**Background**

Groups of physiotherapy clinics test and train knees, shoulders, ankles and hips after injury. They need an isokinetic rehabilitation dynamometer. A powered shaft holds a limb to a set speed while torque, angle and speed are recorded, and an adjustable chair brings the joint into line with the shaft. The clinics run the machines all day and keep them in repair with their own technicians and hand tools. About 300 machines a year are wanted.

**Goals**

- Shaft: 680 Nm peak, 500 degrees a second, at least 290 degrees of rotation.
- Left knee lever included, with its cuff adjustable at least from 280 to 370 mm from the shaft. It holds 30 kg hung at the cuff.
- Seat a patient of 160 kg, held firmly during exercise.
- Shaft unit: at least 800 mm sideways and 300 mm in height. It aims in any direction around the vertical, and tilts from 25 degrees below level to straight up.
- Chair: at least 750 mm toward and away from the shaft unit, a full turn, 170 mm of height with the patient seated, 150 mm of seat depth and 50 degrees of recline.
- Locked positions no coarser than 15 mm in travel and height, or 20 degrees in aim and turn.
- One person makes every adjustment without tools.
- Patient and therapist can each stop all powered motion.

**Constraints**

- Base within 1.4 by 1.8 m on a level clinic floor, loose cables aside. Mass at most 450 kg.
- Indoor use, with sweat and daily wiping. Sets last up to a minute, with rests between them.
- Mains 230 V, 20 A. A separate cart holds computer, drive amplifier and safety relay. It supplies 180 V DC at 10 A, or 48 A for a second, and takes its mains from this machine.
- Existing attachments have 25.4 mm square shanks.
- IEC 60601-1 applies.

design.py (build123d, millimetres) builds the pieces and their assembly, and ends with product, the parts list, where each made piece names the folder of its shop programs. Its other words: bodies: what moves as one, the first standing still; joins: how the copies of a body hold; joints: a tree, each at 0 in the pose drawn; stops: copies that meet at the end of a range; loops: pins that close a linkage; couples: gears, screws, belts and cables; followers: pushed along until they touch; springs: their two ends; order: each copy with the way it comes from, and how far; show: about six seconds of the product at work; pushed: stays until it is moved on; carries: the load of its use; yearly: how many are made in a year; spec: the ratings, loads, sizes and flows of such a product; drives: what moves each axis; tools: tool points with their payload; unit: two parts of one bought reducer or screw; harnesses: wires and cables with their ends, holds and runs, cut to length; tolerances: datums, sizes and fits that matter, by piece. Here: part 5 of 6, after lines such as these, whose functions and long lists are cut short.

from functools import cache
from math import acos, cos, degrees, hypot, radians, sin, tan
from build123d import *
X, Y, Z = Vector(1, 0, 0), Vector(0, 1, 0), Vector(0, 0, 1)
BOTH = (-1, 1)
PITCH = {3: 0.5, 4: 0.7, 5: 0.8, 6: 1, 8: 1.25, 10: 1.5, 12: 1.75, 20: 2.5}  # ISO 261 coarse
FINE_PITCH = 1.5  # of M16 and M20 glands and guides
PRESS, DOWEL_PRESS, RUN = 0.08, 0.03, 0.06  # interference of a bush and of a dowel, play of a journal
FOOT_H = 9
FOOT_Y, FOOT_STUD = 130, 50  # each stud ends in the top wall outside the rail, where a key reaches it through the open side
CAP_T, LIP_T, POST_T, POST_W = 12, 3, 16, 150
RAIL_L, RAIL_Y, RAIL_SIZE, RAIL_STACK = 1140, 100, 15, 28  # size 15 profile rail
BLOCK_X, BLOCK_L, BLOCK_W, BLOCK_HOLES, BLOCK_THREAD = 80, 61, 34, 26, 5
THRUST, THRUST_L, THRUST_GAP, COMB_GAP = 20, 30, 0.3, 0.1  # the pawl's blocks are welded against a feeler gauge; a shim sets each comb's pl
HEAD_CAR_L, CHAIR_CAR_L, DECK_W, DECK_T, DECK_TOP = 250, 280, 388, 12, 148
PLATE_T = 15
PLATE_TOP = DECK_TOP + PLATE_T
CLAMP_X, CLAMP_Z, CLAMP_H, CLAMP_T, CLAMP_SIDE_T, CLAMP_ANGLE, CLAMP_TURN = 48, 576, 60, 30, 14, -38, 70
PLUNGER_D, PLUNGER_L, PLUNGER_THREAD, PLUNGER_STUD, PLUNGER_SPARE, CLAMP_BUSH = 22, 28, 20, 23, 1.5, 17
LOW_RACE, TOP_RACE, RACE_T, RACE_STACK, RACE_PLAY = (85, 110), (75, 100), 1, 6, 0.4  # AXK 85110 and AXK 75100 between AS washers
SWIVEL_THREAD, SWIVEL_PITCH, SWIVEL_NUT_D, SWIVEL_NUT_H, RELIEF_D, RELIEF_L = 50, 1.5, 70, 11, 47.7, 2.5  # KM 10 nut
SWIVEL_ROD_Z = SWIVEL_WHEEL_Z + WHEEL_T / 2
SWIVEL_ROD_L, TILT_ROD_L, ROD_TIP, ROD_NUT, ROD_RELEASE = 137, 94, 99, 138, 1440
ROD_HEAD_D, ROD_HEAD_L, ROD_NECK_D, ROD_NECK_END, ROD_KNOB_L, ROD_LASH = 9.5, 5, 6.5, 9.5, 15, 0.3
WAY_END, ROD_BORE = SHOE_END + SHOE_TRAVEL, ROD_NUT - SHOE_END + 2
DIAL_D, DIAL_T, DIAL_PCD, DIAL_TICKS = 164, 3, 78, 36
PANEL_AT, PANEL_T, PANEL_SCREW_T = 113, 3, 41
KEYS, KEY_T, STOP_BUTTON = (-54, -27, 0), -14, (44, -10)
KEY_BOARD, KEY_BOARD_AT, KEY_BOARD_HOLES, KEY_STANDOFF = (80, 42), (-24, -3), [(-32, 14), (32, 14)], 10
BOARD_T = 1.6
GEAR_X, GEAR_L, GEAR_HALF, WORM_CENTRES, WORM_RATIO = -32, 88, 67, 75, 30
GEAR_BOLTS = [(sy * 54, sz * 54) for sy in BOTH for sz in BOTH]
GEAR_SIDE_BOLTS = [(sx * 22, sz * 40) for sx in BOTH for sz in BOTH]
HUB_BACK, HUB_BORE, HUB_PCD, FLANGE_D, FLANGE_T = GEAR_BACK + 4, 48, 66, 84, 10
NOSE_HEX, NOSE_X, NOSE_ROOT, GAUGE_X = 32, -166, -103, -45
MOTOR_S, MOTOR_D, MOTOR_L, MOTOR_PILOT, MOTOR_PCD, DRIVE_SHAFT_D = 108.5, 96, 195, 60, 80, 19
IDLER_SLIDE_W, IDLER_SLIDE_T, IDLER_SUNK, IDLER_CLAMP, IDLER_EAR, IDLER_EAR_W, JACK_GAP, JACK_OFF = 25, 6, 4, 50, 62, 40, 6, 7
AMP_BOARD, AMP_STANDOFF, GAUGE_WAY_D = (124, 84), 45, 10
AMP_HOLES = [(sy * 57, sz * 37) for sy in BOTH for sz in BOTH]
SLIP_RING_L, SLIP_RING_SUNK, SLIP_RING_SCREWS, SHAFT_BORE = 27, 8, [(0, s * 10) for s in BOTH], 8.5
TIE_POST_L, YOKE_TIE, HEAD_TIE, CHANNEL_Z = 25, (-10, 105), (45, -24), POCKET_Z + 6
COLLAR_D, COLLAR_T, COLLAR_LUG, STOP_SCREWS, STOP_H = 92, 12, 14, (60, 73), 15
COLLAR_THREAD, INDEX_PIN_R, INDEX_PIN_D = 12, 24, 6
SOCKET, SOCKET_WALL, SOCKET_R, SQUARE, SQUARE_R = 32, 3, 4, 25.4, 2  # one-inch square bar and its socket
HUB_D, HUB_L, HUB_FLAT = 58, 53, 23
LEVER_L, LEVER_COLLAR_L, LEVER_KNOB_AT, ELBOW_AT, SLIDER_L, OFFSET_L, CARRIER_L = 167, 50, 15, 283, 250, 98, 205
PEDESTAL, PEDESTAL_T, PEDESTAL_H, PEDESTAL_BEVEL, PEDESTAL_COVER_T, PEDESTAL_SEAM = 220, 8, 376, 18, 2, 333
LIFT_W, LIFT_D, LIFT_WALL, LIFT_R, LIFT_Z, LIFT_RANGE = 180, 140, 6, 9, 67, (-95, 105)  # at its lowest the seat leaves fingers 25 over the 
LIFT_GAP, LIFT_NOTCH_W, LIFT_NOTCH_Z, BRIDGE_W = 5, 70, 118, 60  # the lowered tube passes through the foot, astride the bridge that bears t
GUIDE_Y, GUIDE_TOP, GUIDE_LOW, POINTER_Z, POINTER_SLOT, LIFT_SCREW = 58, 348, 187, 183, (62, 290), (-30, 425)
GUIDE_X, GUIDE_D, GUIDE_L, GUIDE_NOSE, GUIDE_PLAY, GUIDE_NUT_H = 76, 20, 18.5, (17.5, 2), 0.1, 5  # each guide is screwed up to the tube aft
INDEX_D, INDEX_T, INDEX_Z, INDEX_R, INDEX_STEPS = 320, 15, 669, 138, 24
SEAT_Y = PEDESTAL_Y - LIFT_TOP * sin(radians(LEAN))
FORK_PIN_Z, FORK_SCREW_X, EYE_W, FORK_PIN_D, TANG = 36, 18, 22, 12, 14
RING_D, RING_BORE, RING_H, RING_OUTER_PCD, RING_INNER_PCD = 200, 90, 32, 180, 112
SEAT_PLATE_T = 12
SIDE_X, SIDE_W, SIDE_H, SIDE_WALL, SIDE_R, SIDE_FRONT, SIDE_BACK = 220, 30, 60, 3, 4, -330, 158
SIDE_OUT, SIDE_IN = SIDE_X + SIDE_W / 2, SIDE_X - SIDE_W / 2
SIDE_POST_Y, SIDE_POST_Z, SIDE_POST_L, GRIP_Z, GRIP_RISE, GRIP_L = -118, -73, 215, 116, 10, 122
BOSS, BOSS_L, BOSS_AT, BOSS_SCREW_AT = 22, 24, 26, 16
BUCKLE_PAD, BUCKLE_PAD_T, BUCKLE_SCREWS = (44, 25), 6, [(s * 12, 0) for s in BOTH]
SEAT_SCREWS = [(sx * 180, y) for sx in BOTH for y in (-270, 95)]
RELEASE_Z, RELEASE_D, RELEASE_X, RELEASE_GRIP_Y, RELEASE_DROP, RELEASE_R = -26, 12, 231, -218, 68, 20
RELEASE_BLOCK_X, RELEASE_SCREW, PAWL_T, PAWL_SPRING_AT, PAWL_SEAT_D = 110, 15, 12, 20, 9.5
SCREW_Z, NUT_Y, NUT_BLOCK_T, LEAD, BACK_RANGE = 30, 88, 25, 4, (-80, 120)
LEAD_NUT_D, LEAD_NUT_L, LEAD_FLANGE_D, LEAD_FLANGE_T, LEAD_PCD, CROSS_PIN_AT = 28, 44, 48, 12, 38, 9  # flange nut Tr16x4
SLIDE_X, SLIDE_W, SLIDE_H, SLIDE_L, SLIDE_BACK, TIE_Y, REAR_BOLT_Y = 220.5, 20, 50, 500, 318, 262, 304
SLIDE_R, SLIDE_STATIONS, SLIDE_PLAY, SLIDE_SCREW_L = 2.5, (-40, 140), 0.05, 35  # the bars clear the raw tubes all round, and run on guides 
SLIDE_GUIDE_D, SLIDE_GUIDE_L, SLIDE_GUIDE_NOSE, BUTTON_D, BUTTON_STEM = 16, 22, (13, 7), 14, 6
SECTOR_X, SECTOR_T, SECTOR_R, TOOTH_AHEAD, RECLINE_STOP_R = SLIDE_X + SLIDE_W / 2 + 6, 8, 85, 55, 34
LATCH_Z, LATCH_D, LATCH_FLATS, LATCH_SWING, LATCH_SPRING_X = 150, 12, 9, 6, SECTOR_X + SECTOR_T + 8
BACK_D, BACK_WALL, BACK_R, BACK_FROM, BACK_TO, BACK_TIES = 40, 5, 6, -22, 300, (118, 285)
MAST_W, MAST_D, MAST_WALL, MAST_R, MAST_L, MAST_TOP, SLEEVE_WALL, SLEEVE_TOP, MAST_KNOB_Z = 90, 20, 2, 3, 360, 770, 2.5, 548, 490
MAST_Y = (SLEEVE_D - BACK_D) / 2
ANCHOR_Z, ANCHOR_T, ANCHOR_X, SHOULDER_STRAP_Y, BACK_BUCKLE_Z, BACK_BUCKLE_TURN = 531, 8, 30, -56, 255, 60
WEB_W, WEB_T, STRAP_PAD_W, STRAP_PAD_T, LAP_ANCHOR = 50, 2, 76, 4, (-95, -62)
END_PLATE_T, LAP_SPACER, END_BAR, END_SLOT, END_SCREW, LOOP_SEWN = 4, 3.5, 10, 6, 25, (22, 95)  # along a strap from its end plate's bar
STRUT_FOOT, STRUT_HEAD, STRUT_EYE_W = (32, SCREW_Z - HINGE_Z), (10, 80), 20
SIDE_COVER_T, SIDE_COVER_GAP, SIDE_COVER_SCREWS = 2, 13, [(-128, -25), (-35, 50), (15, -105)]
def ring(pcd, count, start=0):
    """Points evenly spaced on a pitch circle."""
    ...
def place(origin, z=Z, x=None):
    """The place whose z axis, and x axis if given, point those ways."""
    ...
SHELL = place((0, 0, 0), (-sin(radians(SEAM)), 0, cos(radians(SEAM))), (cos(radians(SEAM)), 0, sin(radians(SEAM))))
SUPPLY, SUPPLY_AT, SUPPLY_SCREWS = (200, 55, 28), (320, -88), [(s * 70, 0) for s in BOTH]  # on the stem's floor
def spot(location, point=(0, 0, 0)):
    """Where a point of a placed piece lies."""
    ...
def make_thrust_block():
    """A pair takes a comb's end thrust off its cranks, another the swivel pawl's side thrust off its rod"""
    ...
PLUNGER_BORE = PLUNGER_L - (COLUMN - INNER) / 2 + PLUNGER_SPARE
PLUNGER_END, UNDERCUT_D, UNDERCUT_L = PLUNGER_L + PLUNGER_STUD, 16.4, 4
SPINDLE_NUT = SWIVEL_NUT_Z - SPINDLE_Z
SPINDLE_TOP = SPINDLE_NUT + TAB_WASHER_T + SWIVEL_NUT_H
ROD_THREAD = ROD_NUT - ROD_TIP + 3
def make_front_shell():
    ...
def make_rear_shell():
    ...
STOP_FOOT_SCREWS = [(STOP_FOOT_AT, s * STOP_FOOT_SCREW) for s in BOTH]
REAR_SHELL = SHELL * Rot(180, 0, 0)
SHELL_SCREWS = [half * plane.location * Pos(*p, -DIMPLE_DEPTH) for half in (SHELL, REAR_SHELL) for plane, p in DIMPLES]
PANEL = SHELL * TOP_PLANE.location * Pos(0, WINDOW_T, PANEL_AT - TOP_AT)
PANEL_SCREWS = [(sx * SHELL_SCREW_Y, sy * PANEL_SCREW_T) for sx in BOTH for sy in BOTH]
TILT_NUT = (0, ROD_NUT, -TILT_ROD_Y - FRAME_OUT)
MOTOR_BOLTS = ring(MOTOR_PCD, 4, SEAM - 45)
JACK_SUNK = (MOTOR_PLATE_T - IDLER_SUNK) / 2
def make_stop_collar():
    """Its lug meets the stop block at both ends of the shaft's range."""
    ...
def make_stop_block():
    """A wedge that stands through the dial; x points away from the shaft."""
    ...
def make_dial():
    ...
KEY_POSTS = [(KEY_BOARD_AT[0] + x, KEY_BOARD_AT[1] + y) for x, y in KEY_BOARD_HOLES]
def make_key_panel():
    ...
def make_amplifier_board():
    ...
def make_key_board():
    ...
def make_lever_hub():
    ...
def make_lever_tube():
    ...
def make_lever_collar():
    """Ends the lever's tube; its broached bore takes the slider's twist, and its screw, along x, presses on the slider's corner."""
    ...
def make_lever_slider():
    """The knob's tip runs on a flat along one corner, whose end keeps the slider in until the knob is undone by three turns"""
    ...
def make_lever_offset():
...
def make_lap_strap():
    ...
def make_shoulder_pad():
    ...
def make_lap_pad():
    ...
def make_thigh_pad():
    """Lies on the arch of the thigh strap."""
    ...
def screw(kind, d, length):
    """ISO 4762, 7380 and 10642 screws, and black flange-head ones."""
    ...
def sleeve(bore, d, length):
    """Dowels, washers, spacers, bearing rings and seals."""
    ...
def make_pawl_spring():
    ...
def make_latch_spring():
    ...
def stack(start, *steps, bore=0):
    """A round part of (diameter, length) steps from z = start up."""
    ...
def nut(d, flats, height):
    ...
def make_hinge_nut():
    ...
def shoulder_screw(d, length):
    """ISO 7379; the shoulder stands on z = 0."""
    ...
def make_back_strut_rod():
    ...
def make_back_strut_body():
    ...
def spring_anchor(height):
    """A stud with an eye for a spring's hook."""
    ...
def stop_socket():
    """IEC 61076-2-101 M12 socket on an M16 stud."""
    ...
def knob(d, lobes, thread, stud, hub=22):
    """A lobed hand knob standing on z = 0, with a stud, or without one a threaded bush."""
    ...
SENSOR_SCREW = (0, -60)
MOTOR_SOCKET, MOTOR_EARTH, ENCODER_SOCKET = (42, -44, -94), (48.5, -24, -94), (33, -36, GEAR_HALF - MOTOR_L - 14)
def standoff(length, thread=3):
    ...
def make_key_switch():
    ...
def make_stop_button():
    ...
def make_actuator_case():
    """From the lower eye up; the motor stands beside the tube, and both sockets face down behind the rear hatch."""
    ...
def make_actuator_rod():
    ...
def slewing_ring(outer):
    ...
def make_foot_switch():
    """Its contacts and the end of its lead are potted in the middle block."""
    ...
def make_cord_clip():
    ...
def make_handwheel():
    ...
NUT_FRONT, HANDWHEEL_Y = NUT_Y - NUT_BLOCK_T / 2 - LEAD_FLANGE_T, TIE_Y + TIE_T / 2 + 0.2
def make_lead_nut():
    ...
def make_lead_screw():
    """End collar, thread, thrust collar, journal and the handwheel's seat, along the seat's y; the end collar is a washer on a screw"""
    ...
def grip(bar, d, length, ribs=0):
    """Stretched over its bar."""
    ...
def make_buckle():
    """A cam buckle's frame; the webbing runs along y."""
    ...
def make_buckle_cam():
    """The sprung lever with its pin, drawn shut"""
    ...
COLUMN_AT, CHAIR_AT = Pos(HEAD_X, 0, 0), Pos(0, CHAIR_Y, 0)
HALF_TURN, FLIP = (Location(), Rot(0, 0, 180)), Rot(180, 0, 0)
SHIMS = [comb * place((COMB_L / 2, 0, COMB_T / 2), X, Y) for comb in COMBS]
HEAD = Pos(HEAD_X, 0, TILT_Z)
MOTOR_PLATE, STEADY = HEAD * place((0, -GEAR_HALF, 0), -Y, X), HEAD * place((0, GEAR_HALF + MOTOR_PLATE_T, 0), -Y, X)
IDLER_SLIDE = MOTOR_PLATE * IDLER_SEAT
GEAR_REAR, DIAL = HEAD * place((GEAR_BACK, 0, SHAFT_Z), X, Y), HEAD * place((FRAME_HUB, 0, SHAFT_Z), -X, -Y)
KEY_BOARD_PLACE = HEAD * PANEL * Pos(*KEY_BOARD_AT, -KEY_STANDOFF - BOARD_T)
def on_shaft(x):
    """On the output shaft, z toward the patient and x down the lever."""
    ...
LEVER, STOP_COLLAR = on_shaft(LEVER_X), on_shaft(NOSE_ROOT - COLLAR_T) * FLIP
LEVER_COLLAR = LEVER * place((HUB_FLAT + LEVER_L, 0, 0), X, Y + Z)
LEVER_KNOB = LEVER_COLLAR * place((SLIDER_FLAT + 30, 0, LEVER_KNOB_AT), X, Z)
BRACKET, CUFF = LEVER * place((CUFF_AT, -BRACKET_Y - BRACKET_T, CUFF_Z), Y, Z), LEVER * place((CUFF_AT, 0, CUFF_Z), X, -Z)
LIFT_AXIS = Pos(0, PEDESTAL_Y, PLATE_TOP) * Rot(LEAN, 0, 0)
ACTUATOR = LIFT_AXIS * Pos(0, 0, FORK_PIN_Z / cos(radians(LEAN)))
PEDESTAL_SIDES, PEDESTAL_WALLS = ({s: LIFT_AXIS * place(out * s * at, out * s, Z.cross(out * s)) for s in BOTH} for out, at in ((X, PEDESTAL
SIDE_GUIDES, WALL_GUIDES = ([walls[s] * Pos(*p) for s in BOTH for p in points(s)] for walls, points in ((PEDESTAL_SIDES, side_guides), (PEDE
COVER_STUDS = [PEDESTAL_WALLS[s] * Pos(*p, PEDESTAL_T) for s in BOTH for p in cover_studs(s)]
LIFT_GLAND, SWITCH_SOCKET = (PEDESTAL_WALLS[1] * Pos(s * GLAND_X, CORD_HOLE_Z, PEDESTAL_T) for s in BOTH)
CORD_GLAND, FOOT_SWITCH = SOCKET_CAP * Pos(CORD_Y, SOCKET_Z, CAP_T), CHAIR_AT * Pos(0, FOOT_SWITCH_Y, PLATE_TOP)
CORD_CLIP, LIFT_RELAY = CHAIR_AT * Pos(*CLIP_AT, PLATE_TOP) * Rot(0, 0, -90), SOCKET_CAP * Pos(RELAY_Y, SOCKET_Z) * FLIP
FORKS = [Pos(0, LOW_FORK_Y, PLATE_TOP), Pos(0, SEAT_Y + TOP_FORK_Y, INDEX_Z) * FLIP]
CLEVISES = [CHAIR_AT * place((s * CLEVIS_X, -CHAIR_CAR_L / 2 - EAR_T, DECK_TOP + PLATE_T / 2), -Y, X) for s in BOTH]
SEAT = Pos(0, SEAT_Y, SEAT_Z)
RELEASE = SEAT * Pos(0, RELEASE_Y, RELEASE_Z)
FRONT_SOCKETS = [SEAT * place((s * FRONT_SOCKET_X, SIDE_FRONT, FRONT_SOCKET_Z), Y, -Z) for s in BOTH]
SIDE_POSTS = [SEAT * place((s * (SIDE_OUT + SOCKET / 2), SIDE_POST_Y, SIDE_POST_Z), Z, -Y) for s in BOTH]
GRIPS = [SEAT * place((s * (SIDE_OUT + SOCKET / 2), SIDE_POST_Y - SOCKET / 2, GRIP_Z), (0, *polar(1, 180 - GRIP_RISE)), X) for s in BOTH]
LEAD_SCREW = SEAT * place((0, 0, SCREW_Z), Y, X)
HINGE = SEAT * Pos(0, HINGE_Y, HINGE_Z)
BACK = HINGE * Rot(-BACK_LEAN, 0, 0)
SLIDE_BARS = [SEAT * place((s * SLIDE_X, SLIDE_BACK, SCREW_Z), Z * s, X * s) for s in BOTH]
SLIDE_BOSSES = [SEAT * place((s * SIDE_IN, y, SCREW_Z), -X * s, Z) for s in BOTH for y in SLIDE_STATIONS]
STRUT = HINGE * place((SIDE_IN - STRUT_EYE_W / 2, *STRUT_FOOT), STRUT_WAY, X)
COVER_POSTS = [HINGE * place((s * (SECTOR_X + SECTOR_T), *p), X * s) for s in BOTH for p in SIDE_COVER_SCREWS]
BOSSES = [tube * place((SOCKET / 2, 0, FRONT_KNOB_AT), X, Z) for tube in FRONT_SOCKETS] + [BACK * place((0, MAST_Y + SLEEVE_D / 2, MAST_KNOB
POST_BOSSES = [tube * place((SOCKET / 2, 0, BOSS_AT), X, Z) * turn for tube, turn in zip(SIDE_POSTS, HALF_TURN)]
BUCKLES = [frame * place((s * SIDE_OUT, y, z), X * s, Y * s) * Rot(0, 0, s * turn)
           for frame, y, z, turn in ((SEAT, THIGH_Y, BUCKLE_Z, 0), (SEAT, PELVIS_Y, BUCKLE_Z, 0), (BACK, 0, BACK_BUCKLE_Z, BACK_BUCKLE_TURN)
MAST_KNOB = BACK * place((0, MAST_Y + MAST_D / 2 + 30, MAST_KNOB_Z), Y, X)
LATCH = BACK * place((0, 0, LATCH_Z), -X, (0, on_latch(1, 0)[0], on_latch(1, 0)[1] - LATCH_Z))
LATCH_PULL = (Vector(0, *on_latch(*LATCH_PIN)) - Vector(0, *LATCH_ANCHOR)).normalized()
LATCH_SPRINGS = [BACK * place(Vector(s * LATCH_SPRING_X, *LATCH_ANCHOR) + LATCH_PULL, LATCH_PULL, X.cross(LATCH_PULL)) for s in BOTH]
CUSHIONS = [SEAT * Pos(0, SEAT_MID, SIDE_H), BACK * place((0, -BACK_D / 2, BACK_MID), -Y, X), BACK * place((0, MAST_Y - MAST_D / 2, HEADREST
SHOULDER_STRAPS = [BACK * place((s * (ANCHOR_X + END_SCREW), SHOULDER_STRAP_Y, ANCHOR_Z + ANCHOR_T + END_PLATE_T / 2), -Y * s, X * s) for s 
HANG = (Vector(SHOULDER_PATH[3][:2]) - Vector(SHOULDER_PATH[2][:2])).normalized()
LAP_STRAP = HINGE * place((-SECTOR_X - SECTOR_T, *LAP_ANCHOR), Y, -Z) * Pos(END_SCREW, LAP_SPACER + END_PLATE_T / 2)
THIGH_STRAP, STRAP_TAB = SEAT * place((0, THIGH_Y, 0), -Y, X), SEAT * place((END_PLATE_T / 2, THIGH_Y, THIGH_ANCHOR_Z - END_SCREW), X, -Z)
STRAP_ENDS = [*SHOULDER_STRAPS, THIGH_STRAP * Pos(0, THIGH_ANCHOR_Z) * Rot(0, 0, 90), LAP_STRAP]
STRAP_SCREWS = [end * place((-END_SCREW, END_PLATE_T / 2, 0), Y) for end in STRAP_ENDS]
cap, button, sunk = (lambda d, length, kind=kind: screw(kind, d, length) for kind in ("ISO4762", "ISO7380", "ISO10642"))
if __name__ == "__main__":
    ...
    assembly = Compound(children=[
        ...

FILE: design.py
        IDLER_SLIDE * Pos(IDLER_CLAMP, 0, IDLER_SLIDE_T + 1.6) * cap(6, 16),  # Idler screw-1
        IDLER_SLIDE * place((IDLER_EAR + JACK_GAP + IDLER_SLIDE_T, JACK_OFF, -JACK_SUNK), X) * cap(4, 20),  # Jack screw-1
        *[GEAR_REAR * Pos(*p) * standoff(AMP_STANDOFF) for p in AMP_HOLES],  # Board standoff
        *[p * standoff(TIE_POST_L) for p in (HEAD * Pos(*YOKE_TIE, CHANNEL_Z), STEADY * Pos(*HEAD_TIE) * FLIP)],  # Tie post
        GEAR_REAR * Pos(0, 0, AMP_STANDOFF) * make_amplifier_board(),  # Amplifier board-1
        *[GEAR_REAR * Pos(*p, AMP_STANDOFF + BOARD_T) * cap(3, 8) for p in AMP_HOLES + SLIP_RING_SCREWS],  # Board screw
        HEAD * PANEL * make_key_panel(),  # Key panel-1
        *[HEAD * PANEL * Pos(*p, PANEL_T) * sunk(4, 10) for p in PANEL_SCREWS],  # Panel screw
        *[HEAD * PANEL * Pos(*p, PANEL_T) * FLIP * sleeve(3, 4.2, PANEL_T + KEY_STANDOFF) for p in KEY_POSTS],  # Key standoff
        KEY_BOARD_PLACE * make_key_board(),  # Key board-1
        *[KEY_BOARD_PLACE * Pos(*p) * FLIP * cap(3, 8) for p in KEY_BOARD_HOLES],  # Board screw

        *[HEAD * PANEL * Pos(x, KEY_T, -KEY_STANDOFF) * make_key_switch() for x in KEYS[:2]],  # Rotate key
        HEAD * PANEL * Pos(KEYS[2], KEY_T, -KEY_STANDOFF) * make_key_switch(),  # Hold key-1
        HEAD * PANEL * Pos(*STOP_BUTTON, PANEL_T) * make_stop_button(),  # Stop button-1
        HEAD * PANEL * Pos(*STOP_BUTTON) * FLIP * nut(16, 19, 3),  # Stop button nut-1
        HEAD * SHELL * make_front_shell(),  # Front shell-1
        HEAD * REAR_SHELL * make_rear_shell(),  # Rear shell-1
        *[HEAD * p * button(5, 10) for p in SHELL_SCREWS],  # Shell screw
        DIAL * make_dial(),  # Dial-1
        *[DIAL * Pos(*p, DIAL_T) * sunk(4, 10) for p in ring(DIAL_PCD, 3, 180)],  # Panel screw
        DIAL * make_stop_block(),  # Stop block-1
        *[DIAL * Pos(r, 0, DIAL_T + STOP_H - 8) * cap(6, 30) for r in STOP_SCREWS],  # Stop block screw
        *[DIAL * Pos(*p) * sunk(8, 20) for p in STOP_FOOT_SCREWS],  # Stop foot screw
        STOP_COLLAR * make_stop_collar(),  # Stop collar-1
        STOP_COLLAR * Pos(-INDEX_PIN_R, 0, COLLAR_T - 20) * sleeve(0, INDEX_PIN_D, 20),  # Index pin-1
        STOP_COLLAR * place(((NOSE_HEX - 0.1) / 2 + 8, 0, COLLAR_T / 2), X) * stack(-8, (6, 8)),  # Set screw-3

        on_shaft(NOSE_ROOT - COLLAR_T) * make_lever_hub(),  # Lever hub-1
        on_shaft(NOSE_ROOT - COLLAR_T - HUB_L) * knob(68, 7, 12, 22, 46),  # Retaining knob-1
        LEVER * place((HUB_FLAT, 0, 0), X, Y) * make_lever_tube(),  # Lever tube-1
        LEVER_COLLAR * make_lever_collar(),  # Lever collar-1
        *[p * knob(46, 3, 8, 30) for p in (LEVER_KNOB, MAST_KNOB, *[boss * Pos(0, 0, 30 - SOCKET_WALL) for boss in BOSSES[:2] + POST_BOSSES])],  # Clamp knob
        LEVER * place((ELBOW_AT - SLIDER_L, 0, 0), X, -Y) * make_lever_slider(),  # Lever slider-1
        LEVER * place((ELBOW_AT, 0, 0), -Y, X) * make_lever_offset(),  # Lever offset-1
        LEVER * place((ELBOW_AT, -OFFSET_L, 0), Z, -X) * make_cuff_carrier(),  # Cuff carrier-1
        BRACKET * make_cuff_bracket(),  # Cuff bracket-1
        BRACKET * Pos(0, 0, BRACKET_T) * make_calf_pad(),  # Calf pad-1
        CUFF * make_cuff_strap(),  # Cuff strap-1
        CUFF * make_loop_tape(),  # Loop tape-1
        CUFF * make_hook_tape(),  # Hook tape-1
        CUFF * make_shin_pad(),  # Shin pad-1

        CHAIR_AT * Pos(0, 0, DECK_TOP) * make_pedestal_foot(),  # Pedestal foot-1
        *[p * make_docking_clevis() for p in CLEVISES],  # Docking clevis
        *[p * Pos(0, 0, 15) * cap(6, 25) for p in CLEVISES],  # Clevis screw
        PEDESTAL_SIDES[-1] * make_pedestal_left_side(),  # Pedestal left side-1
        PEDESTAL_SIDES[1] * make_pedestal_right_side(),  # Pedestal right side-1
        PEDESTAL_WALLS[-1] * make_pedestal_front(),  # Pedestal front-1
        PEDESTAL_WALLS[1] * make_pedestal_rear(),  # Pedestal rear-1
        *[p * Pos(0, 0, GUIDE_PLAY - gap) * make_lift_guide() for guides, gap in ((SIDE_GUIDES, (PEDESTAL - LIFT_W) / 2 - PEDESTAL_T), (WALL_GUIDES, LIFT_GAP)) for p in guides],  # Lift guide
        *[p * Pos(0, 0, PEDESTAL_T) * screw("flange", 6, 10) for p in SIDE_GUIDES],  # Flange screw
        *[p * Pos(0, 0, PEDESTAL_T) * nut(GUIDE_D, 26, GUIDE_NUT_H) for p in WALL_GUIDES],  # Lift guide nut
        *[p * standoff(STANDOFF_L, 4) for p in COVER_STUDS],  # Cover standoff
        PEDESTAL_WALLS[-1] * Pos(0, 0, -WALL_Y) * make_pedestal_front_cover(),  # Pedestal front cover-1
        PEDESTAL_WALLS[1] * Pos(0, 0, -WALL_Y) * make_pedestal_rear_cover(),  # Pedestal rear cover-1
        *[p * Pos(0, 0, STANDOFF_L + PEDESTAL_COVER_T) * button(4, 10) for p in COVER_STUDS],  # Pedestal screw
        *[wall * place((s * LIP_SCREW_X, PEDESTAL_H + PEDESTAL_COVER_T, PEDESTAL_T / 2), Y) * button(4, 10) for wall in PEDESTAL_WALLS.values() for s in BOTH],  # Pedestal screw
        SWITCH_SOCKET * stop_socket(),  # Switch socket-1
        FOOT_SWITCH * make_foot_switch(),  # Foot switch-1
        *[CHAIR_AT * Pos(*p, PLATE_TOP + 4) * button(5, 12) for p in FOOT_SWITCH_SCREWS],  # Foot switch screw
        CORD_CLIP * make_cord_clip(),  # Cord clip-1
        CORD_CLIP * Pos(0, 0, 2.4) * button(5, 12),  # Clip screw-1
        LIFT_AXIS * Pos(0, 0, LIFT_Z) * make_lift_tube(),  # Lift tube-1
        *[LIFT_AXIS * place((s * LIFT_W / 2, *LIFT_SCREW), X * s) * sunk(4, 6) for s in BOTH],  # Lift screw
        *[LIFT_AXIS * place((s * LIFT_W / 2, 0, POINTER_Z), X * s) * make_height_pointer() for s in BOTH],  # Height pointer
        *[p * make_actuator_fork() for p in FORKS],  # Actuator fork
        *[p * place((-25, 0, FORK_PIN_Z), X) * sleeve(0, FORK_PIN_D, 50) for p in FORKS],  # Fork pin
        *[p * Pos(s * FORK_SCREW_X, 0, -PLATE_T) * FLIP * sunk(8, 30) for p in FORKS for s in BOTH],  # Fork screw
        ACTUATOR * make_actuator_case(),  # Actuator case-1
        ACTUATOR * make_actuator_rod(),  # Actuator rod-1
        Pos(0, SEAT_Y, INDEX_Z) * make_index_disc(),  # Index disc-1
        Pos(0, SEAT_Y, INDEX_Z + INDEX_T) * slewing_ring(True),  # Slewing ring outer-1
        Pos(0, SEAT_Y, INDEX_Z + INDEX_T) * slewing_ring(False),  # Slewing ring inner-1
        *[Pos(x, SEAT_Y + y, INDEX_Z + INDEX_T + RING_H - 14) * cap(6, 25) for x, y in ring(RING_OUTER_PCD, 8, 22.5)],  # Ring screw

        SEAT * Pos(0, 0, -SEAT_PLATE_T) * make_seat_plate(),  # Seat plate-1
        *[SEAT * Pos(*p) * cap(8, 25) for p in ring(RING_INNER_PCD, 6)],  # Seat plate screw
        SEAT * Pos(-SIDE_X, 0, SIDE_H / 2) * make_left_side_rail(),  # Left side rail-1
        SEAT * Pos(SIDE_X, 0, SIDE_H / 2) * make_right_side_rail(),  # Right side rail-1
        SEAT * place((0, SIDE_FRONT, 0), -Y, X) * make_seat_apron(),  # Seat apron-1
        *[SEAT * place((x, y, SIDE_H - TAB_T), Z, X * x) * make_cushion_tab() for x, y in SEAT_SCREWS],  # Cushion tab
        STRAP_TAB * make_strap_tab(),  # Strap tab-1
        *[SEAT * Pos(s * (PAWL_T / 2 + THRUST_GAP + THRUST / 2), -INDEX_R, -SEAT_PLATE_T) * FLIP * make_thrust_block() for s in BOTH],  # Thrust block
        *[p * make_front_socket() for p in FRONT_SOCKETS],  # Front socket
        *[p * make_side_post() for p in SIDE_POSTS],  # Side post
        *[p * make_clamp_boss() for p in BOSSES + SLIDE_BOSSES],  # Clamp boss
        *[p * make_post_boss() for p in POST_BOSSES],  # Post boss
        *[p * place((0, BOSS / 2, BOSS_SCREW_AT), Y) * button(4, 6) for p in POST_BOSSES],  # Boss screw
        *[p * make_grip_tube() for p in GRIPS],  # Grip tube
        *[p * Pos(0, 0, 12) * grip(GRIP_TUBE, 33, GRIP_L - 12, 9) for p in GRIPS],  # Hand grip
        RELEASE * make_swivel_release(),  # Swivel release-1
        RELEASE * make_swivel_pawl(),  # Swivel pawl-1
        *[RELEASE * Pos(s * RELEASE_X, RELEASE_CRANK, 44 - RELEASE_DROP) * FLIP * grip(RELEASE_D, 16, 44) for s in BOTH],  # Release grip
        *[RELEASE * Pos(s * RELEASE_BLOCK_X, 0, 0) * make_release_block() for s in BOTH],  # Release block
        *[SEAT * Pos(*p, RELEASE_Z - 14.6) * sleeve(6.4, 12, 1.6) for p in RELEASE_SCREWS],  # Release block washer
        *[SEAT * Pos(*p, RELEASE_Z - 14.6) * FLIP * cap(6, 35) for p in RELEASE_SCREWS],  # Release block screw
        RELEASE * Pos(0, PAWL_SPRING_AT, PAWL_SEAT) * make_pawl_spring(),  # Pawl spring-1
        SEAT * Pos(0, NUT_Y, 0) * make_nut_block(),  # Nut block-1
        *[SEAT * Pos(*p, -SEAT_PLATE_T) * FLIP * sunk(8, 25) for p in NUT_SCREWS],  # Nut block screw
        LEAD_SCREW * Pos(0, 0, NUT_FRONT) * make_lead_nut(),  # Lead nut-1
        *[LEAD_SCREW * Pos(*p, NUT_FRONT) * FLIP * cap(5, 20) for p in ring(LEAD_PCD, 6)],  # Lead nut screw
        LEAD_SCREW * make_lead_screw(),  # Lead screw-1
        LEAD_SCREW * Pos(0, 0, HANDWHEEL_Y) * make_handwheel(),  # Handwheel-1
        LEAD_SCREW * place((0, -14, HANDWHEEL_Y + CROSS_PIN_AT), Y) * sleeve(2.4, 4, 28),  # Cross pin-1
        *[p * make_slide_bar() for p in SLIDE_BARS],  # Slide bar
        *[SEAT * Pos(*p, SIDE_H - SIDE_WALL) * FLIP * stack(-SIDE_WALL, (BUTTON_STEM + PRESS, SIDE_WALL), (BUTTON_D, (SIDE_H - SLIDE_H) / 2 - SIDE_WALL - SLIDE_PLAY)) for p in SLIDE_GUIDES],  # Slide button
        *[SEAT * Pos(*p, SCREW_Z - SLIDE_H / 2 - SLIDE_PLAY) * FLIP * make_slide_guide() for p in SLIDE_GUIDES],  # Slide guide
        *[SEAT * Pos(*p, -SEAT_PLATE_T) * FLIP * nut(SLIDE_GUIDE_D, 22, GUIDE_NUT_H) for p in SLIDE_GUIDES],  # Slide guide nut
        *[p * Pos(0, 0, SIDE_IN - TIE_HALF + SLIDE_PLAY + SLIDE_SCREW_L) * stack(-SLIDE_SCREW_L, (5.5, 2), (8, SLIDE_SCREW_L - 2)) for p in SLIDE_BOSSES],  # Slide screw
        *[p * Pos(0, 0, BOSS_L) * nut(8, 13, 4) for p in SLIDE_BOSSES],  # Slide screw nut
        SEAT * Pos(0, TIE_Y, SCREW_Z) * make_carrier_tie(),  # Carrier tie-1
        *[SEAT * place((s * (SLIDE_X + SLIDE_W / 2), TIE_Y, SCREW_Z), X * s, Y) * make_sector_spacer() for s in BOTH],  # Sector spacer
        *[HINGE * place((x, 0, 0), X, Y) * make_recline_sector() for x in (-SECTOR_X - SECTOR_T, SECTOR_X)],  # Recline sector
        *[HINGE * place((s * (SECTOR_X + SECTOR_T), *p), X * s) * button(8, 50) for s in BOTH for p in TIE_BOLTS],  # Sector bolt
        *[HINGE * place((s * (SECTOR_X + SECTOR_T), *p), X * s) * button(8, 30) for s in BOTH for p in REAR_BOLTS],  # Short sector bolt
        *[p * sleeve(4.3, 8, SIDE_COVER_GAP) for p in COVER_POSTS],  # Cover spacer
        *[HINGE * place((s * (SECTOR_X + SECTOR_T + SIDE_COVER_GAP + SIDE_COVER_T / 2) - SIDE_COVER_T / 2, 0, 0), X, Y) * make_sector_cover() for s in BOTH],  # Sector cover
        *[p * Pos(0, 0, SIDE_COVER_GAP + SIDE_COVER_T) * button(4, 20) for p in COVER_POSTS],  # Sector cover screw
        STRUT * make_back_strut_rod(),  # Back strut rod-1
        STRUT * make_back_strut_body(),  # Back strut body-1
        HINGE * place((TIE_HALF, *STRUT_FOOT), -X) * shoulder_screw(10, 30),  # Strut foot screw-1
        BACK * place((SIDE_IN, *STRUT_HEAD), -X) * shoulder_screw(10, STRUT_EYE_W),  # Strut head screw-1

        *[BACK * Pos(s * SIDE_X, 0, 0) * make_back_upright() for s in BOTH],  # Back upright
        *[BACK * Pos(0, MAST_Y, z) * make_back_tie() for z in BACK_TIES],  # Back tie
        BACK * Pos(0, MAST_Y, BACK_TO) * make_headrest_sleeve(),  # Headrest sleeve-1
        BACK * Pos(0, -BACK_D / 2, ANCHOR_Z) * make_strap_anchor(),  # Strap anchor-1
        *[BACK * place((s * SIDE_IN, 0, 0), X * s) * shoulder_screw(12, 40) for s in BOTH],  # Hinge pin
        *[BACK * place((s * SIDE_IN, 0, z), -X * s) * make_hinge_nut() for s in BOTH for z in (0, RECLINE_STOP_R)],  # Hinge nut
        *[BACK * place((s * SIDE_IN, 0, RECLINE_STOP_R), X * s) * shoulder_screw(12, 40) for s in BOTH],  # Recline stop screw
        *[BACK * place((s * SIDE_OUT, *on_latch(*LATCH_STOP)), X * s) * cap(5, 8) for s in BOTH],  # Latch stop screw
        LATCH * make_latch_shaft(),  # Latch shaft-1
        *[LATCH * Pos(0, 0, z) * make_recline_pawl() for z in (SECTOR_X, -SECTOR_X - SECTOR_T)],  # Recline pawl
        *[BACK * place((s * (SECTOR_X + SECTOR_T), 0, LATCH_Z), X * s) * screw("flange", 5, 12) for s in BOTH],  # Pawl screw
        *[BACK * place((s * (SECTOR_X + SECTOR_T), *on_latch(*LATCH_PIN)), X * s, LATCH_PULL) * spring_anchor(LATCH_SPRING_X - SECTOR_X - SECTOR_T) for s in BOTH],  # Short spring anchor
        *[BACK * place((s * SIDE_OUT, *LATCH_ANCHOR), X * s, LATCH_PULL) * spring_anchor(LATCH_SPRING_X - SIDE_OUT) for s in BOTH],  # Long spring anchor
        *[p * make_latch_spring() for p in LATCH_SPRINGS],  # Latch spring
        BACK * Pos(0, MAST_Y, MAST_TOP - MAST_L) * make_headrest_mast(),  # Headrest mast-1
        CUSHIONS[0] * make_seat_board(),  # Seat board-1
        CUSHIONS[0] * make_seat_foam(),  # Seat foam-1
        CUSHIONS[0] * make_seat_cover(),  # Seat cover-1
        CUSHIONS[1] * make_back_board(),  # Back board-1
        CUSHIONS[1] * make_back_foam(),  # Back foam-1
        CUSHIONS[1] * make_back_cover(),  # Back cover-1
        CUSHIONS[2] * make_headrest_board(),  # Headrest board-1
        CUSHIONS[2] * make_headrest_foam(),  # Headrest foam-1
        CUSHIONS[2] * make_headrest_cover(),  # Headrest cover-1
        *[c * Pos(*p) * stack(1, (8, 9), (19, 2), bore=6) for c, nuts in zip(CUSHIONS, (SEAT_NUTS, BACK_NUTS, HEADREST_NUTS)) for p in nuts],  # Tee nut
        *[CUSHIONS[0] * Pos(*p, -TAB_T) * FLIP * button(6, 16) for p in SEAT_NUTS],  # Seat screw
        *[CUSHIONS[1] * Pos(*p, -SIDE_WALL) * FLIP * button(6, 12) for p in BACK_NUTS],  # Back screw
        *[CUSHIONS[2] * Pos(*p, -MAST_WALL) * FLIP * button(6, 12) for p in HEADREST_NUTS],  # Headrest screw
        *[p * make_buckle_pad() for p in BUCKLES],  # Buckle pad
        *[p * Pos(0, 0, BUCKLE_PAD_T) * make_buckle() for p in BUCKLES],  # Buckle
        *[p * Pos(0, 0, BUCKLE_PAD_T) * make_buckle_cam() for p in BUCKLES],  # Buckle cam
        *[p * Pos(*at, BUCKLE_PAD_T + BUCKLE_SLOT - WEB_T / 2) * sunk(6, 10) for p in BUCKLES for at in BUCKLE_SCREWS],  # Buckle screw
        *[p * make_strap_end_plate() for p in STRAP_ENDS],  # Strap end plate
        *[p * make_strap_loop() for p in STRAP_ENDS],  # Strap loop
        *[p * make_shoulder_strap() for p in SHOULDER_STRAPS],  # Shoulder strap
        *[p * place((*SHOULDER_PATH[2][:2], 0), (-HANG.Y, HANG.X, 0), HANG) * Pos(SHOULDER_PAD[0], 0, WEB_T / 2) * make_shoulder_pad() for p in SHOULDER_STRAPS],  # Shoulder pad
        *[p * screw("flange", 8, 12) for p in STRAP_SCREWS[:3]],  # Strap screw
        STRAP_SCREWS[3] * screw("flange", 8, 16),  # Lap strap screw-1
        STRAP_SCREWS[3] * Pos(0, 0, -END_PLATE_T - LAP_SPACER) * sleeve(8.4, 20, LAP_SPACER),  # Lap strap spacer-1
        LAP_STRAP * make_lap_strap(),  # Lap strap-1
        LAP_STRAP * place((LAP_PAD[0], WEB_T / 2, 0), Y, X) * make_lap_pad(),  # Lap pad-1
        THIGH_STRAP * make_thigh_strap(),  # Thigh strap-1
        THIGH_STRAP * make_thigh_pad(),  # Thigh pad-1
    ])


# ---------------------------------------------------------------- Product

WHITE, IVORY, VINYL, BLACK, GREY_WEB = "#d6d7d2 paint", "#e6e2d3 plastic", "#38383b plastic", "black plastic", "#8b8b8d fabric"
STEEL, S355, ALU, SHEET_ALU, ACETAL = "mild steel S235", "structural steel S355", "aluminium 6061-T6", "aluminium 5052-H32", "acetal (POM)"
ALLOY, CAST_ALU = "alloy steel 42CrMo4", "aluminium A356"  # the first is bought quenched and tempered, the foundry ages the second to T6
MADE = [
    (STEEL, WHITE, "Crossbar, Stem, Joint tongue, Cap lug, Cover post, Joint cover, Crossbar cover, Stem cover, Stem lip, Head sole, Chair sole, Head cheek, Chair cheek, "
                   "Head deck, Chair deck, Head skirt, Chair skirt, Column foot, Outer column, Clamp block, Clamp side block, Pedestal foot, Docking clevis, "
                   "Left side rail, Right side rail, Seat apron, Cushion tab, Strap tab, Buckle pad, Front socket, Side post, Clamp boss, Post boss, "
                   "Grip tube, Swivel release, Swivel pawl, Sector spacer, Back upright, Back tie, Headrest sleeve, Strap anchor, Headrest mast"),
    (S355, WHITE, "Pedal arm, Thrust block, Pedestal left side, Pedestal right side, Pedestal front, Pedestal rear, Seat plate, Recline sector"),
    (S355, "zinc steel", "Lock comb, Strap end plate, Latch shaft"),
    ("stainless steel 304", "stainless steel", "Drag plate, Comb shim"),
    (STEEL, "zinc steel", "Pivot block, Lock crank, Docking bar, Tilt lock block, Shell lug, Idler slide, Actuator fork"),
    (S355, "chrome", "Inner column, Swivel disc, Swivel spindle, Lever hub, Lever tube, Lever collar, Lever slider, Lever offset, Cuff carrier, Cuff bracket, Lift tube, Index disc"),
    (S355, "black paint", "Recline pawl"),
    (ALLOY, "blackened steel", "Lock dog, Trunnion, Swivel lock wheel, Tilt lock wheel, Lock shoe, Clamp plunger, Height pin, Torque shaft"),
    (ALLOY, "chrome", "Swivel lock rod, Tilt lock rod, Stop collar, Stop block"),
    (CAST_ALU, WHITE, "Yoke"),
    (CAST_ALU, "aluminium", "Head frame"),
    (ALU, "aluminium", "Motor plate, Motor steady, Nut block, Slide bar, Carrier tie"),
    (ALU, WHITE, "End cap, Socket cap"),
    (ALLOY, "#c0281e paint", "Height pointer"),
    (SHEET_ALU, "aluminium", "Pedal tread"),
    (SHEET_ALU, WHITE, "Front arm cover, Rear arm cover, Yoke floor cover, Sector cover, Pedestal front cover, Pedestal rear cover"),
    (SHEET_ALU, "#bdb9ab paint", "Key panel"),
    (SHEET_ALU, "black paint", "Dial"),
    ("phosphor bronze", "bronze", "Swivel bush, Tilt bush, Lift guide, Slide guide"),
    (ACETAL, BLACK, "Column top pad, Column low pad, Release block"),
    ("ABS V0", IVORY, "Front shell, Rear shell"),
    ("PA12", BLACK, "Hand stop holster"),
    ("spring steel", "steel", "Pedal spring, Chair pedal spring, Height pin spring, Pawl spring, Latch spring"),
    ("FR4", "green plastic", "Amplifier board, Key board"),
    ("plywood", "plywood", "Seat board, Back board, Headrest board"),
    ("foam", "#d9cf9c foam", "Seat foam, Back foam, Headrest foam"),
    ("leather", VINYL, "Seat cover, Back cover, Headrest cover"),
    ("foam", VINYL, "Calf pad, Shin pad"),
    ("leather", "#1c1a19 plastic", "Shoulder pad, Lap pad, Thigh pad"),
    ("fabric", GREY_WEB, "Shoulder strap, Lap strap, Thigh strap, Strap loop"),
    ("fabric", "black fabric", "Cuff strap, Loop tape, Hook tape"),
]
STANDARD = {  # all screws are set with thread locker, those on acetal lightly, the earth screws without
    "ISO4762 M3x8": "Board screw", "ISO4762 M4x16": "Rail screw, Block screw", "ISO4762 M4x20": "Sensor screw, Jack screw",
    "ISO4762 M5x8": "Latch stop screw", "ISO4762 M5x20": "Lead nut screw", "ISO4762 M5x25": "Pivot block screw", "ISO4762 M6x12": "Side block screw, Dog screw", "ISO4762 M6x16": "Motor screw, Idler screw",
    "ISO4762 M6x25": "Comb screw, Clevis screw, Ring screw", "ISO4762 M6x30": "Clamp block screw, Stop block screw", "ISO4762 M6x35": "Release block screw",
    "ISO4762 M8x16": "Motor plate screw", "ISO4762 M8x20": "Shaft screw", "ISO4762 M8x25": "Lock block screw, Steady screw, Seat plate screw",
    "ISO4762 M10x25": "Gearbox bolt", "ISO4762 M10x35": "Column bolt", "ISO7380 M3x10": "Socket screw", "ISO7380 M4x6": "Boss screw", "ISO7380 M4x10": "Pedestal screw, Shim screw", "ISO7380 M4x20": "Sector cover screw",
    "ISO7380 M5x10": "Cover screw, Skirt screw, Low pad screw, Shell screw, Earth screw",
    "ISO7380 M5x12": "Yoke cover screw, Foot switch screw, Clip screw", "ISO7380 M5x16": "Holster screw, Lug screw", "ISO7380 M5x25": "Socket cap screw",
    "ISO7380 M6x12": "Tread screw, Back screw, Headrest screw", "ISO7380 M6x16": "Seat screw", "ISO7380 M6x25": "Pedal arm screw",
    "ISO7380 M8x20": "Trunnion screw", "ISO7380 M8x30": "Short sector bolt", "ISO7380 M8x50": "Sector bolt",
    "ISO10642 M4x6": "Column screw, Lift screw", "ISO10642 M4x10": "Panel screw", "ISO10642 M4x12": "Supply screw", "ISO10642 M4x14": "Top pad screw", "ISO10642 M6x10": "Buckle screw", "ISO10642 M6x25": "Gas spring screw, End cap screw",
    "ISO10642 M8x20": "Stop foot screw", "ISO10642 M8x25": "Joint bolt, Nut block screw", "ISO10642 M8x30": "Fork screw", "ISO10642 M8x60": "Saddle screw", "ISO10642 M10x30": "Foot bolt",
    "ISO4026 M6x8": "Set screw", "ISO7089 M6": "Release block washer, Idler washer", "ISO4035 M8": "Slide screw nut", "ISO7040 M10": "Hinge nut",
    "ISO2338 6x20": "Index pin", "ISO2338 8x20": "Trunnion dowel", "ISO2338 12x40": "Lock block dowel", "ISO2338 12x50": "Fork pin",
    "STANDOFF M3x13": "Key standoff",
}


def threads(d, points, way, length, male=False, pitch=None):
    return [{"male": male, "d": d, "pitch": pitch or PITCH[d], "from": list(Vector(p)), "to": list(Vector(p) + way * length)} for p in points]


def stud(d, length, pitch=None):
    return threads(d, [(0, 0)], -Z, length, True, pitch)


def unit(name, finish, material, grams, tapped_or_threaded=None, **more):
    return {"bought": name, "finish": finish, "material": material, "grams": grams, **({"threads": tapped_or_threaded} if tapped_or_threaded else {}), **more}


GUIDE = "linear guide, size 15 profile rail 1140 long with two wipered ball blocks"
GEARBOX = "worm gearbox 30:1, double-enveloping, 75 centres, hollow output on 32913 tapered roller bearings, 750 Nm peak"

SERVO = "brushed DC servo motor 180 V 10 A, 5 Nm rated, 25 Nm peak, 3000 rpm, with 1000-line encoder, thermostat and 24 V spring-applied brake of 9 Nm"
LIFTER = "linear actuator 24 V DC 10 A with built-in control for up and down contacts, 6000 N, 200 stroke, 12 mm/s, self-locking screw with safety nut, limit switches and thermal cut-out"
GAS_SPRING, SLEWING, LEAD_SET, NOSE_BEARING = "gas spring 22/10, 365 stroke, 550 N drawn out and 720 N pushed in", "slewing ring bearing 200 x 90 x 32", "lead screw Tr16x4 with bronze flange nut and machined ends", "cylindrical roller bearing N1908 C3 40 x 62 x 12"
BELT_IDLER = "flat belt idler 36 x 27 on two sealed ball bearings, with M6 stud"
LOW_THRUST, TOP_THRUST = (f"needle thrust bearing AXK {bore}{d} with two AS washers" for bore, d in (LOW_RACE, TOP_RACE))
SLIP_RINGS, BACK_STRUT, CAM_BUCKLE = "capsule slip ring, 4 gold-on-gold ways, 2 A, 300 rpm", "gas spring 18/8 with bushed eyes, 45 stroke, 600 N", "cam buckle for 50 webbing, with two countersunk holes"
UNITS = {
    "Travel buffer": unit("self-adhesive rubber buffer strip 120 x 16 x 12, 60 Shore A", "black rubber", "rubber", 28),
    "Swivel stop pin": unit("hardened dowel pin ISO 8734 A 6 x 20", "steel", "steel", 4.4),
    "Tilt stop pin": unit("hardened dowel pin ISO 8734 A 8 x 22", "steel", "steel", 8.7),
    "Comb spacer": unit("steel spacer 16 x 6.4 x 12", "zinc steel", "steel", 16),
    "Cover spacer": unit("steel spacer 8 x 4.3 x 13", "zinc steel", "steel", 3.6),
    "Lap strap spacer": unit("steel spacer 20 x 8.4 x 3.5", "zinc steel", "steel", 7),
    "Levelling foot": unit("levelling foot, hexagon 36, stud M8 x 50 with a hexagon socket in its end and a nylon locking patch", "zinc steel", "steel", 98, threads(8, [(0, 0, FOOT_H)], Z, FOOT_STUD, True)),
    "Crank pivot": unit("shoulder screw ISO 7379 10 x 25, M8", "blackened steel", "steel", 30, stud(8, 13)),
    "Strut foot screw": unit("shoulder screw ISO 7379 10 x 30, M8", "blackened steel", "steel", 33, stud(8, 13)),
    "Strut head screw": unit("shoulder screw ISO 7379 10 x 20, M8", "blackened steel", "steel", 27, stud(8, 13)),
    "Pull screw": unit("shoulder screw ISO 7379 8 x 16, M6", "blackened steel", "steel", 14, stud(6, 11)),
    "Shoe screw": unit("shoulder screw ISO 7379 8 x 10, M6", "blackened steel", "steel", 11, stud(6, 11)),
    **{name: unit("shoulder screw ISO 7379 12 x 40, M10", "zinc steel", "steel", 60, stud(10, 16)) for name in ("Hinge pin", "Recline stop screw")},
    "Rail": unit(GUIDE, "steel", "steel", 1650),
    "Rail block": unit(GUIDE, "steel", "steel", 180, threads(4, [(sx * BLOCK_HOLES / 2, sy * BLOCK_HOLES / 2, RAIL_STACK) for sx in BOTH for sy in BOTH], -Z, BLOCK_THREAD)),
    "Mains inlet": unit("locking mains inlet, D-size flange, 250 V 20 A to IEC 61984", BLACK, "PA6-GF30 V0", 25),
    "Cart outlet": unit("locking mains outlet, D-size flange, 250 V 20 A to IEC 61984", BLACK, "PA6-GF30 V0", 25),
    "Lift breaker": unit("thermal circuit breaker 250 V 3 A", BLACK, "PA6-GF30 V0", 15, stud(16, CAP_T, FINE_PITCH)),
    "Lift relay": unit("flanged power relay, two normally open contacts 250 V 10 A, coil 24 V with suppressor diode", BLACK, "PBT-GF30 V0", 45),
    "Lift supply": unit("medical power supply 230 V to 24 V DC, 200 W, 300 W for 2 minutes, current-limited, 2 MOPP to IEC 60601-1, with leads", "aluminium", "aluminium", 700, threads(4, SUPPLY_SCREWS, Z, 6)),
    "Earth washer": unit("serrated lock washer DIN 6798 A 5.3, which bites through the coat", "zinc steel", "spring steel", 0.3),
    **{name: unit("cable gland M16 for 6 to 10 mm cable", BLACK, "PA6", 8, stud(16, 8, FINE_PITCH)) for name in ("Cable gland", "Motor cable gland", "Data cable gland")},
    "Switch socket": unit("panel socket M12 with leads, 3 poles, M16 x 1.5 mounting", "blackened steel", "brass", 18, stud(16, 8, FINE_PITCH)),
    "Stop socket": unit("panel socket M12 with leads, 4 poles, M16 x 1.5 mounting", "blackened steel", "brass", 18, stud(16, 8, FINE_PITCH)),
    "Clamp lever": unit("clamp lever 92 with hexagon socket 10, cross-drilled", "black paint", "zinc", 220),
    "Lever pin": unit("spring pin ISO 8752 3 x 20", "blackened steel", "spring steel", 0.7),
    "Gas spring body": unit(GAS_SPRING, "black paint", "steel", 420, threads(8, [(0, 0)], Z, 9, True)),
    "Gas spring rod": unit(GAS_SPRING, "chrome", "steel", 300, threads(6, [(0, 0)], Z, 14)),
    "Lower thrust race": unit(LOW_THRUST, "steel", "steel", 29),
    "Lower thrust bearing": unit(LOW_THRUST, "steel", "steel", 92),
    "Upper thrust race": unit(TOP_THRUST, "steel", "steel", 27),
    "Upper thrust bearing": unit(TOP_THRUST, "steel", "steel", 85),
    "Swivel nut": unit("slotted lock nut KM 10, M50 x 1.5", "blackened steel", "steel", 140, threads(SWIVEL_THREAD, [(0, 0)], Z, SWIVEL_NUT_H, pitch=SWIVEL_PITCH)),  # preloads both thrust bearings with 25 kN
    "Tab washer": unit("tab washer MB 10, DIN 5406", "steel", "steel", 16),
    "Drag lining": unit("moulded friction ring 96 x 76 x 6", "#4a4038 plastic", "bakelite", 30),
    "Drag spring": unit("nested wave spring 84 x 65, 800 N at 6 high", "steel", "spring steel", 27, flexible=True),
    "Head bumper": unit("self-adhesive rubber bumper 22 x 12", "grey rubber", "rubber", 4),
    "Lock knob": unit("four-lobe knob 62 with M12 bush", BLACK, "bakelite", 70, threads(12, [(0, 0)], Z, ROD_KNOB_L)),  # screwed home with strong thread locker
    "Retaining knob": unit("fluted knob 68 with M12 x 22 stud", BLACK, "bakelite", 120, stud(12, 22)),
    "Clamp knob": unit("three-lobe knob 46 with M8 x 30 stud", BLACK, "bakelite", 40, stud(8, 30)),
    "Arm plug": unit("snap-in hole plug 20 for 2 mm sheet", BLACK, "LDPE", 1.4),
    "Lift guide nut": unit("hexagon lock nut M20 x 1.5, 26 x 5", "zinc steel", "steel", 11, threads(GUIDE_D, [(0, 0)], Z, GUIDE_NUT_H, pitch=FINE_PITCH)),
    "Slide guide nut": unit("hexagon lock nut M16 x 1.5, 22 x 5", "zinc steel", "steel", 9, threads(SLIDE_GUIDE_D, [(0, 0)], Z, GUIDE_NUT_H, pitch=FINE_PITCH)),
    "Hand stop jack": unit("panel socket, 8 mm snap-in, 4 poles, insulating body", BLACK, "PA6", 2, stud(10, 11, 0.75)),
    "Jack nut": unit("panel nut M10 x 0.75", "chrome", "brass", 1, threads(10, [(0, 0)], Z, 2.5, pitch=0.75)),
    "Hand stop": unit("hand-held stop switch, two normally closed contacts, with coiled cord and angled snap-in plug", "black rubber", "rubber", 160),
    "Gearbox case": unit(GEARBOX, "dark grey paint", "cast iron", 7000, threads(10, [(-GEAR_L / 2, *p) for p in GEAR_BOLTS], X, 18) + threads(4, [(GEAR_L / 2, *p) for p in AMP_HOLES + [SENSOR_SCREW]], -X, 10)
                         + [t for s in BOTH for t in threads(8, [(x, s * GEAR_HALF, z) for x, z in GEAR_SIDE_BOLTS], -Y * s, 14)]),
    "Worm wheel": unit(GEARBOX, "bronze", "steel", 2700, threads(8, [(*p, HUB_BACK - GEAR_X) for p in ring(HUB_PCD, 8)], -Z, 11)),
    "Worm": unit(GEARBOX, "steel", "steel", 1150),
    "Taper bearing cup": unit(GEARBOX, "steel", "steel", 130),
    "Taper bearing cone": unit(GEARBOX, "steel", "steel", 190),
    "Strain gauge": unit("strain gauge full bridge 350 ohm, potted", "#b5651d plastic", "epoxy", 2),
    "Slip ring stator": unit(SLIP_RINGS, BLACK, "PBT-GF30", 9, threads(3, SLIP_RING_SCREWS, Z, 3)),
    "Slip ring rotor": unit(SLIP_RINGS, BLACK, "PBT-GF30", 4),
    "Encoder ring": unit("magnetic encoder ring 84 x 94 x 8", "blackened steel", "steel", 70),
    "Angle sensor": unit("absolute magnetic angle sensor 5 V, analogue output", BLACK, "PBT-GF30", 12),
    "Nose bearing inner": unit(NOSE_BEARING, "steel", "steel", 55),
    "Nose bearing outer": unit(NOSE_BEARING, "steel", "steel", 65),
    "Shaft seal": unit("radial shaft seal 40 x 62 x 7", "black rubber", "rubber NBR", 20),
    "Motor case": unit(SERVO, "black paint", "steel", 6500, threads(6, [(*p, GEAR_HALF) for p in MOTOR_BOLTS], -Z, 14) + threads(5, [MOTOR_EARTH], -X, 10)),
    "Motor rotor": unit(SERVO, "steel", "steel", 3400),
    "Motor pulley": unit("timing pulley 30-5MGT-25 with two flanges, bore 19 with keyway", "blackened steel", "steel", 310, threads(6, [(-DRIVE_SHAFT_D / 2, 0, 0)], -X, 12)),
    "Worm pulley": unit("timing pulley 36-5MGT-25, bore 19 with keyway", "blackened steel", "steel", 480, threads(6, [(-DRIVE_SHAFT_D / 2, 0, 0)], -X, 16)),
    "Belt": unit("timing belt 580-5MGT-25", "black rubber", "rubber CR", 55),
    "Idler stud": unit(BELT_IDLER, "steel", "steel", 55, stud(6, IDLER_SLIDE_T - 0.5)),
    "Idler roller": unit(BELT_IDLER, "aluminium", "aluminium", 70),
    "Cover standoff": unit("hexagon standoff 25, M4 stud, M4 thread", "brass", "brass", 9, stud(4, 7) + threads(4, [(0, 0, STANDOFF_L)], -Z, 9)),
    "Board standoff": unit("hexagon standoff 45, M4 stud, M3 thread", "brass", "brass", 15, stud(4, 7) + threads(3, [(0, 0, AMP_STANDOFF)], -Z, 9)),
    "Tie post": unit("hexagon standoff 25, M4 stud, M3 thread", "brass", "brass", 9, stud(4, 7)),
    "Rotate key": unit("key switch 12 x 15, blue cap", "#2a74b8 plastic", "ABS", 3),
    "Hold key": unit("key switch 12 x 15, black cap", BLACK, "ABS", 3),
    "Stop button": unit("mushroom stop button 16 mm, two normally closed contacts, 24 V 1 A", "#c0281e plastic", "PA6", 20, stud(16, 10, 1)),
    "Stop button nut": unit("panel nut M16 x 1", BLACK, "PA6", 1, threads(16, [(0, 0)], Z, 3, pitch=1)),
    "Flange screw": unit("flange-head screw M6 x 10", "blackened steel", "steel", 10, stud(6, 10)),
    "Strap screw": unit("flange-head screw M8 x 12", "blackened steel", "steel", 13, stud(8, 12)),
    "Lap strap screw": unit("flange-head screw M8 x 16", "blackened steel", "steel", 15, stud(8, 16)),
    "Pawl screw": unit("flange-head screw M5 x 12", "blackened steel", "steel", 10, stud(5, 12)),
    "Foot switch": unit("double foot switch, up and down, 24 V signal contacts, sealed to IP68, with a moulded-in lead and M12 plug", "black rubber", "PA6", 260),
    "Cord clip": unit("P-clip for 7 mm cable", BLACK, "PA6", 1),
    "Actuator case": unit(LIFTER, "dark grey paint", "aluminium", 3900),
    "Actuator rod": unit(LIFTER, "chrome", "steel", 900),
    "Slewing ring outer": unit(SLEWING, "steel", "steel", 3300),
    "Slewing ring inner": unit(SLEWING, "steel", "steel", 2000, threads(8, [(*p, RING_H) for p in ring(RING_INNER_PCD, 6)], -Z, 18)),
    "Hand grip": unit("rubber grip for 22 tube", "black rubber", "rubber", 60),
    "Release grip": unit("dipped grip for 12 rod", "black rubber", "rubber", 6),
    "Lead nut": unit(LEAD_SET, "bronze", "bronze", 260),
    "Lead screw": unit(LEAD_SET, "steel", "steel", 480),
    "Handwheel": unit("spoked handwheel 125 with crank handle and steel hub, bore 12, cross-drilled", BLACK, "PA6-GF30", 170),
    "Cross pin": unit("spring pin ISO 8752 4 x 28", "blackened steel", "spring steel", 1.7),
    "Short spring anchor": unit("spring anchor with eye, M5 x 8", "zinc steel", "steel", 2.5, stud(5, 6)),
    "Long spring anchor": unit("spring anchor with eye, M5 x 17.5", "zinc steel", "steel", 6, stud(5, 6)),
    "Tee nut": unit("pronged tee nut M6", "zinc steel", "steel", 5, threads(6, [(0, 0, 1)], Z, 11)),
    "Buckle": unit(CAM_BUCKLE, "chrome", "steel", 110),
    "Buckle cam": unit(CAM_BUCKLE, "chrome", "aluminium", 55),
    "Slide button": unit("push-in glide button 14 x 2 for a 6 mm hole, MoS2-filled nylon", "dark grey plastic", "PA6", 0.5),
    "Slide screw": unit("set screw M8 x 35 with hexagon socket and nylon tip", "blackened steel", "steel", 11, stud(8, SLIDE_SCREW_L - 2)),
    "Back strut rod": unit(BACK_STRUT, "chrome", "steel", 50),
    "Back strut body": unit(BACK_STRUT, "black paint", "steel", 100),
}
PIECES = {name: {"folder": name.lower().replace(" ", "_"), "material": material, "finish": finish} for material, finish, names in MADE for name in names.split(", ")}
PIECES |= {name: {"bought": size} for size, names in STANDARD.items() for name in names.split(", ")} | UNITS
for name in ("Cover screw", "Skirt screw", "Yoke cover screw", "Shell screw", "Top pad screw", "Pedestal screw", "Tread screw", "Foot bolt", "Sector bolt", "Short sector bolt", "Saddle screw", "Column screw", "Sector cover screw",
             "End cap screw", "Lift screw"):
    PIECES[name]["finish"] = "zinc steel"
PIECES["Boss screw"]["finish"] = "blackened steel"
for name, planned in {
    "Yoke": threads(12, [(0, -ROD_NUT, SWIVEL_ROD_Z)], Y, ROD_NUT - WAY_END),
    "Tilt lock block": threads(12, [TILT_NUT], -Y, ROD_NUT - WAY_END),
    "Clamp block": threads(PLUNGER_THREAD, [(0, 0, CLAMP_T)], -Z, CLAMP_T - PLUNGER_BORE),
    "Clamp plunger": threads(PLUNGER_THREAD, [(0, 0, PLUNGER_END)], -Z, PLUNGER_STUD - UNDERCUT_L, True),
    **{name: threads(12, [(0, 0, ROD_THREAD)], -Z, ROD_THREAD - ROD_NECK_END, True) + threads(12, [(0, 0, length)], -Z, ROD_KNOB_L, True)
       for name, length in (("Swivel lock rod", SWIVEL_ROD_L), ("Tilt lock rod", TILT_ROD_L))},
    "Height pointer": stud(5, 7),
    "Swivel spindle": threads(SWIVEL_THREAD, [(0, 0, SPINDLE_NUT)], Z, SPINDLE_TOP - SPINDLE_NUT, True, SWIVEL_PITCH),
    "Lift tube": [t for s in BOTH for t in threads(5, [(s * LIFT_W / 2, 0, POINTER_Z - LIFT_Z)], -X * s, LIFT_WALL)],
    **{name: threads(d, [(0, 0, length)], -Z, length - nose[1], True, FINE_PITCH) for name, d, length, nose in (("Lift guide", GUIDE_D, GUIDE_L, GUIDE_NOSE), ("Slide guide", SLIDE_GUIDE_D, SLIDE_GUIDE_L, SLIDE_GUIDE_NOSE))},
    **{"Pedestal " + name: threads(GUIDE_D, points, Z, PEDESTAL_T, pitch=FINE_PITCH) for name, points in (("left side", side_guides(-1)), ("right side", side_guides(1)), ("front", wall_guides(-1)), ("rear", wall_guides(1)))},
    "Seat plate": threads(SLIDE_GUIDE_D, SLIDE_GUIDES, Z, SEAT_PLATE_T, pitch=FINE_PITCH),
}.items():
    PIECES[name]["threads"] = planned


def copies(text):
    """'Yoke, Trunnion 1-2' stands for Yoke-1, Trunnion-1 and Trunnion-2."""
    found = []
    for item in text.split(", "):
        name, _, numbers = item.rpartition(" ") if item[-1].isdigit() else (item, "", "1")
        first, _, last = numbers.partition("-")
        found += [item] if item[0] == "@" else [f"{name}-{k}" for k in range(int(first), int(last or first) + 1)]
    return found


def joined(how, *pairs):
    """Each pair is two lists of copies, the first repeated if it is shorter, or one copy and a list."""
    lists = [(copies(a), copies(b)) for a, b in pairs]
    return [[a[k % len(a)], other, how] for a, b in lists for k, other in enumerate(b)]


def axis_of(location, way=Z):
    return spot(location, way) - spot(location)


BODIES = {"base": []}


def put(body, text, way=None, travel=60, **more):
    """A step of the assembly; its copies belong to that body, or to those bodies in turn."""
    names = copies(text)
    for name, owner in zip(names, [body] * len(names) if isinstance(body, str) else body):
        BODIES.setdefault(owner, []).append(name)
    return {"put": names, **({} if way is None else {"from": list(way), "travel": travel}), **more}


def each(body, text, ways, travel=60):
    """One step for each way, with the copies shared out evenly."""
    names = [name[::-1].replace("-", " ", 1)[::-1] for name in copies(text)]
    share = len(names) // len(ways)
    return [put(body, ", ".join(names[k * share:(k + 1) * share]), way, travel) for k, way in enumerate(ways)]


def group(name, steps, way=None, travel=100, **more):
    return [{"group": name, "steps": steps}, {"put": ["@" + name], **({} if way is None else {"from": list(way), "travel": travel}), **more}]


SIDES, WALLS = (-X, X), (X, -X, Y, -Y)
UP_LIFT, UP_BACK, AHEAD, UP_PANEL = axis_of(LIFT_AXIS), axis_of(BACK), axis_of(BACK, -Y), axis_of(HEAD * PANEL)
LIFT_ENDS, IDLER_OUT = [axis_of(p) for p in PEDESTAL_WALLS.values()], axis_of(IDLER_SLIDE, X)
DOWN_LEVER, SHIN = axis_of(LEVER, X), axis_of(LEVER, Y)
LOCKS = ["head lock", "head lock", "chair lock", "twin pedal", "chair lock", "chair lock"]


def upholster(body, name, nuts, way):
    return group(name.lower() + " cushion", [put(body, name + " board"), put(body, "Tee nut " + nuts, way), put(body, name + " foam", way), put(body, name + " cover", way, 140)], way)


def strap_end(body, k, *straps):
    """A loop goes round the end plate's bar, and the strap between its legs."""
    return [put(body, f"Strap end plate {k}"), put(body, f"Strap loop {k}", in_place="threaded"), *[put(body, strap, axis_of(STRAP_ENDS[k - 1])) for strap in straps]]


def earth_point(body, k, *way, **more):
    return [put(body, f"Earth {name} {k}", *way, **more) for name in ("washer", "screw")]


def shimmed_comb(body, k):
    out = axis_of(SHIMS[k - 1])
    return group(f"comb {k}", [put(body, f"Lock comb {k}"), put(body, f"Comb shim {k}", out), put(body, f"Shim screw {2 * k - 1}-{2 * k}", out)], Z)


def buckle(body, k):
    out = axis_of(BUCKLES[k - 1])
    return [put(body, f"Buckle {k}, Buckle cam {k}", out, 10), put(body, f"Buckle screw {2 * k - 1}-{2 * k}", out, 30)]
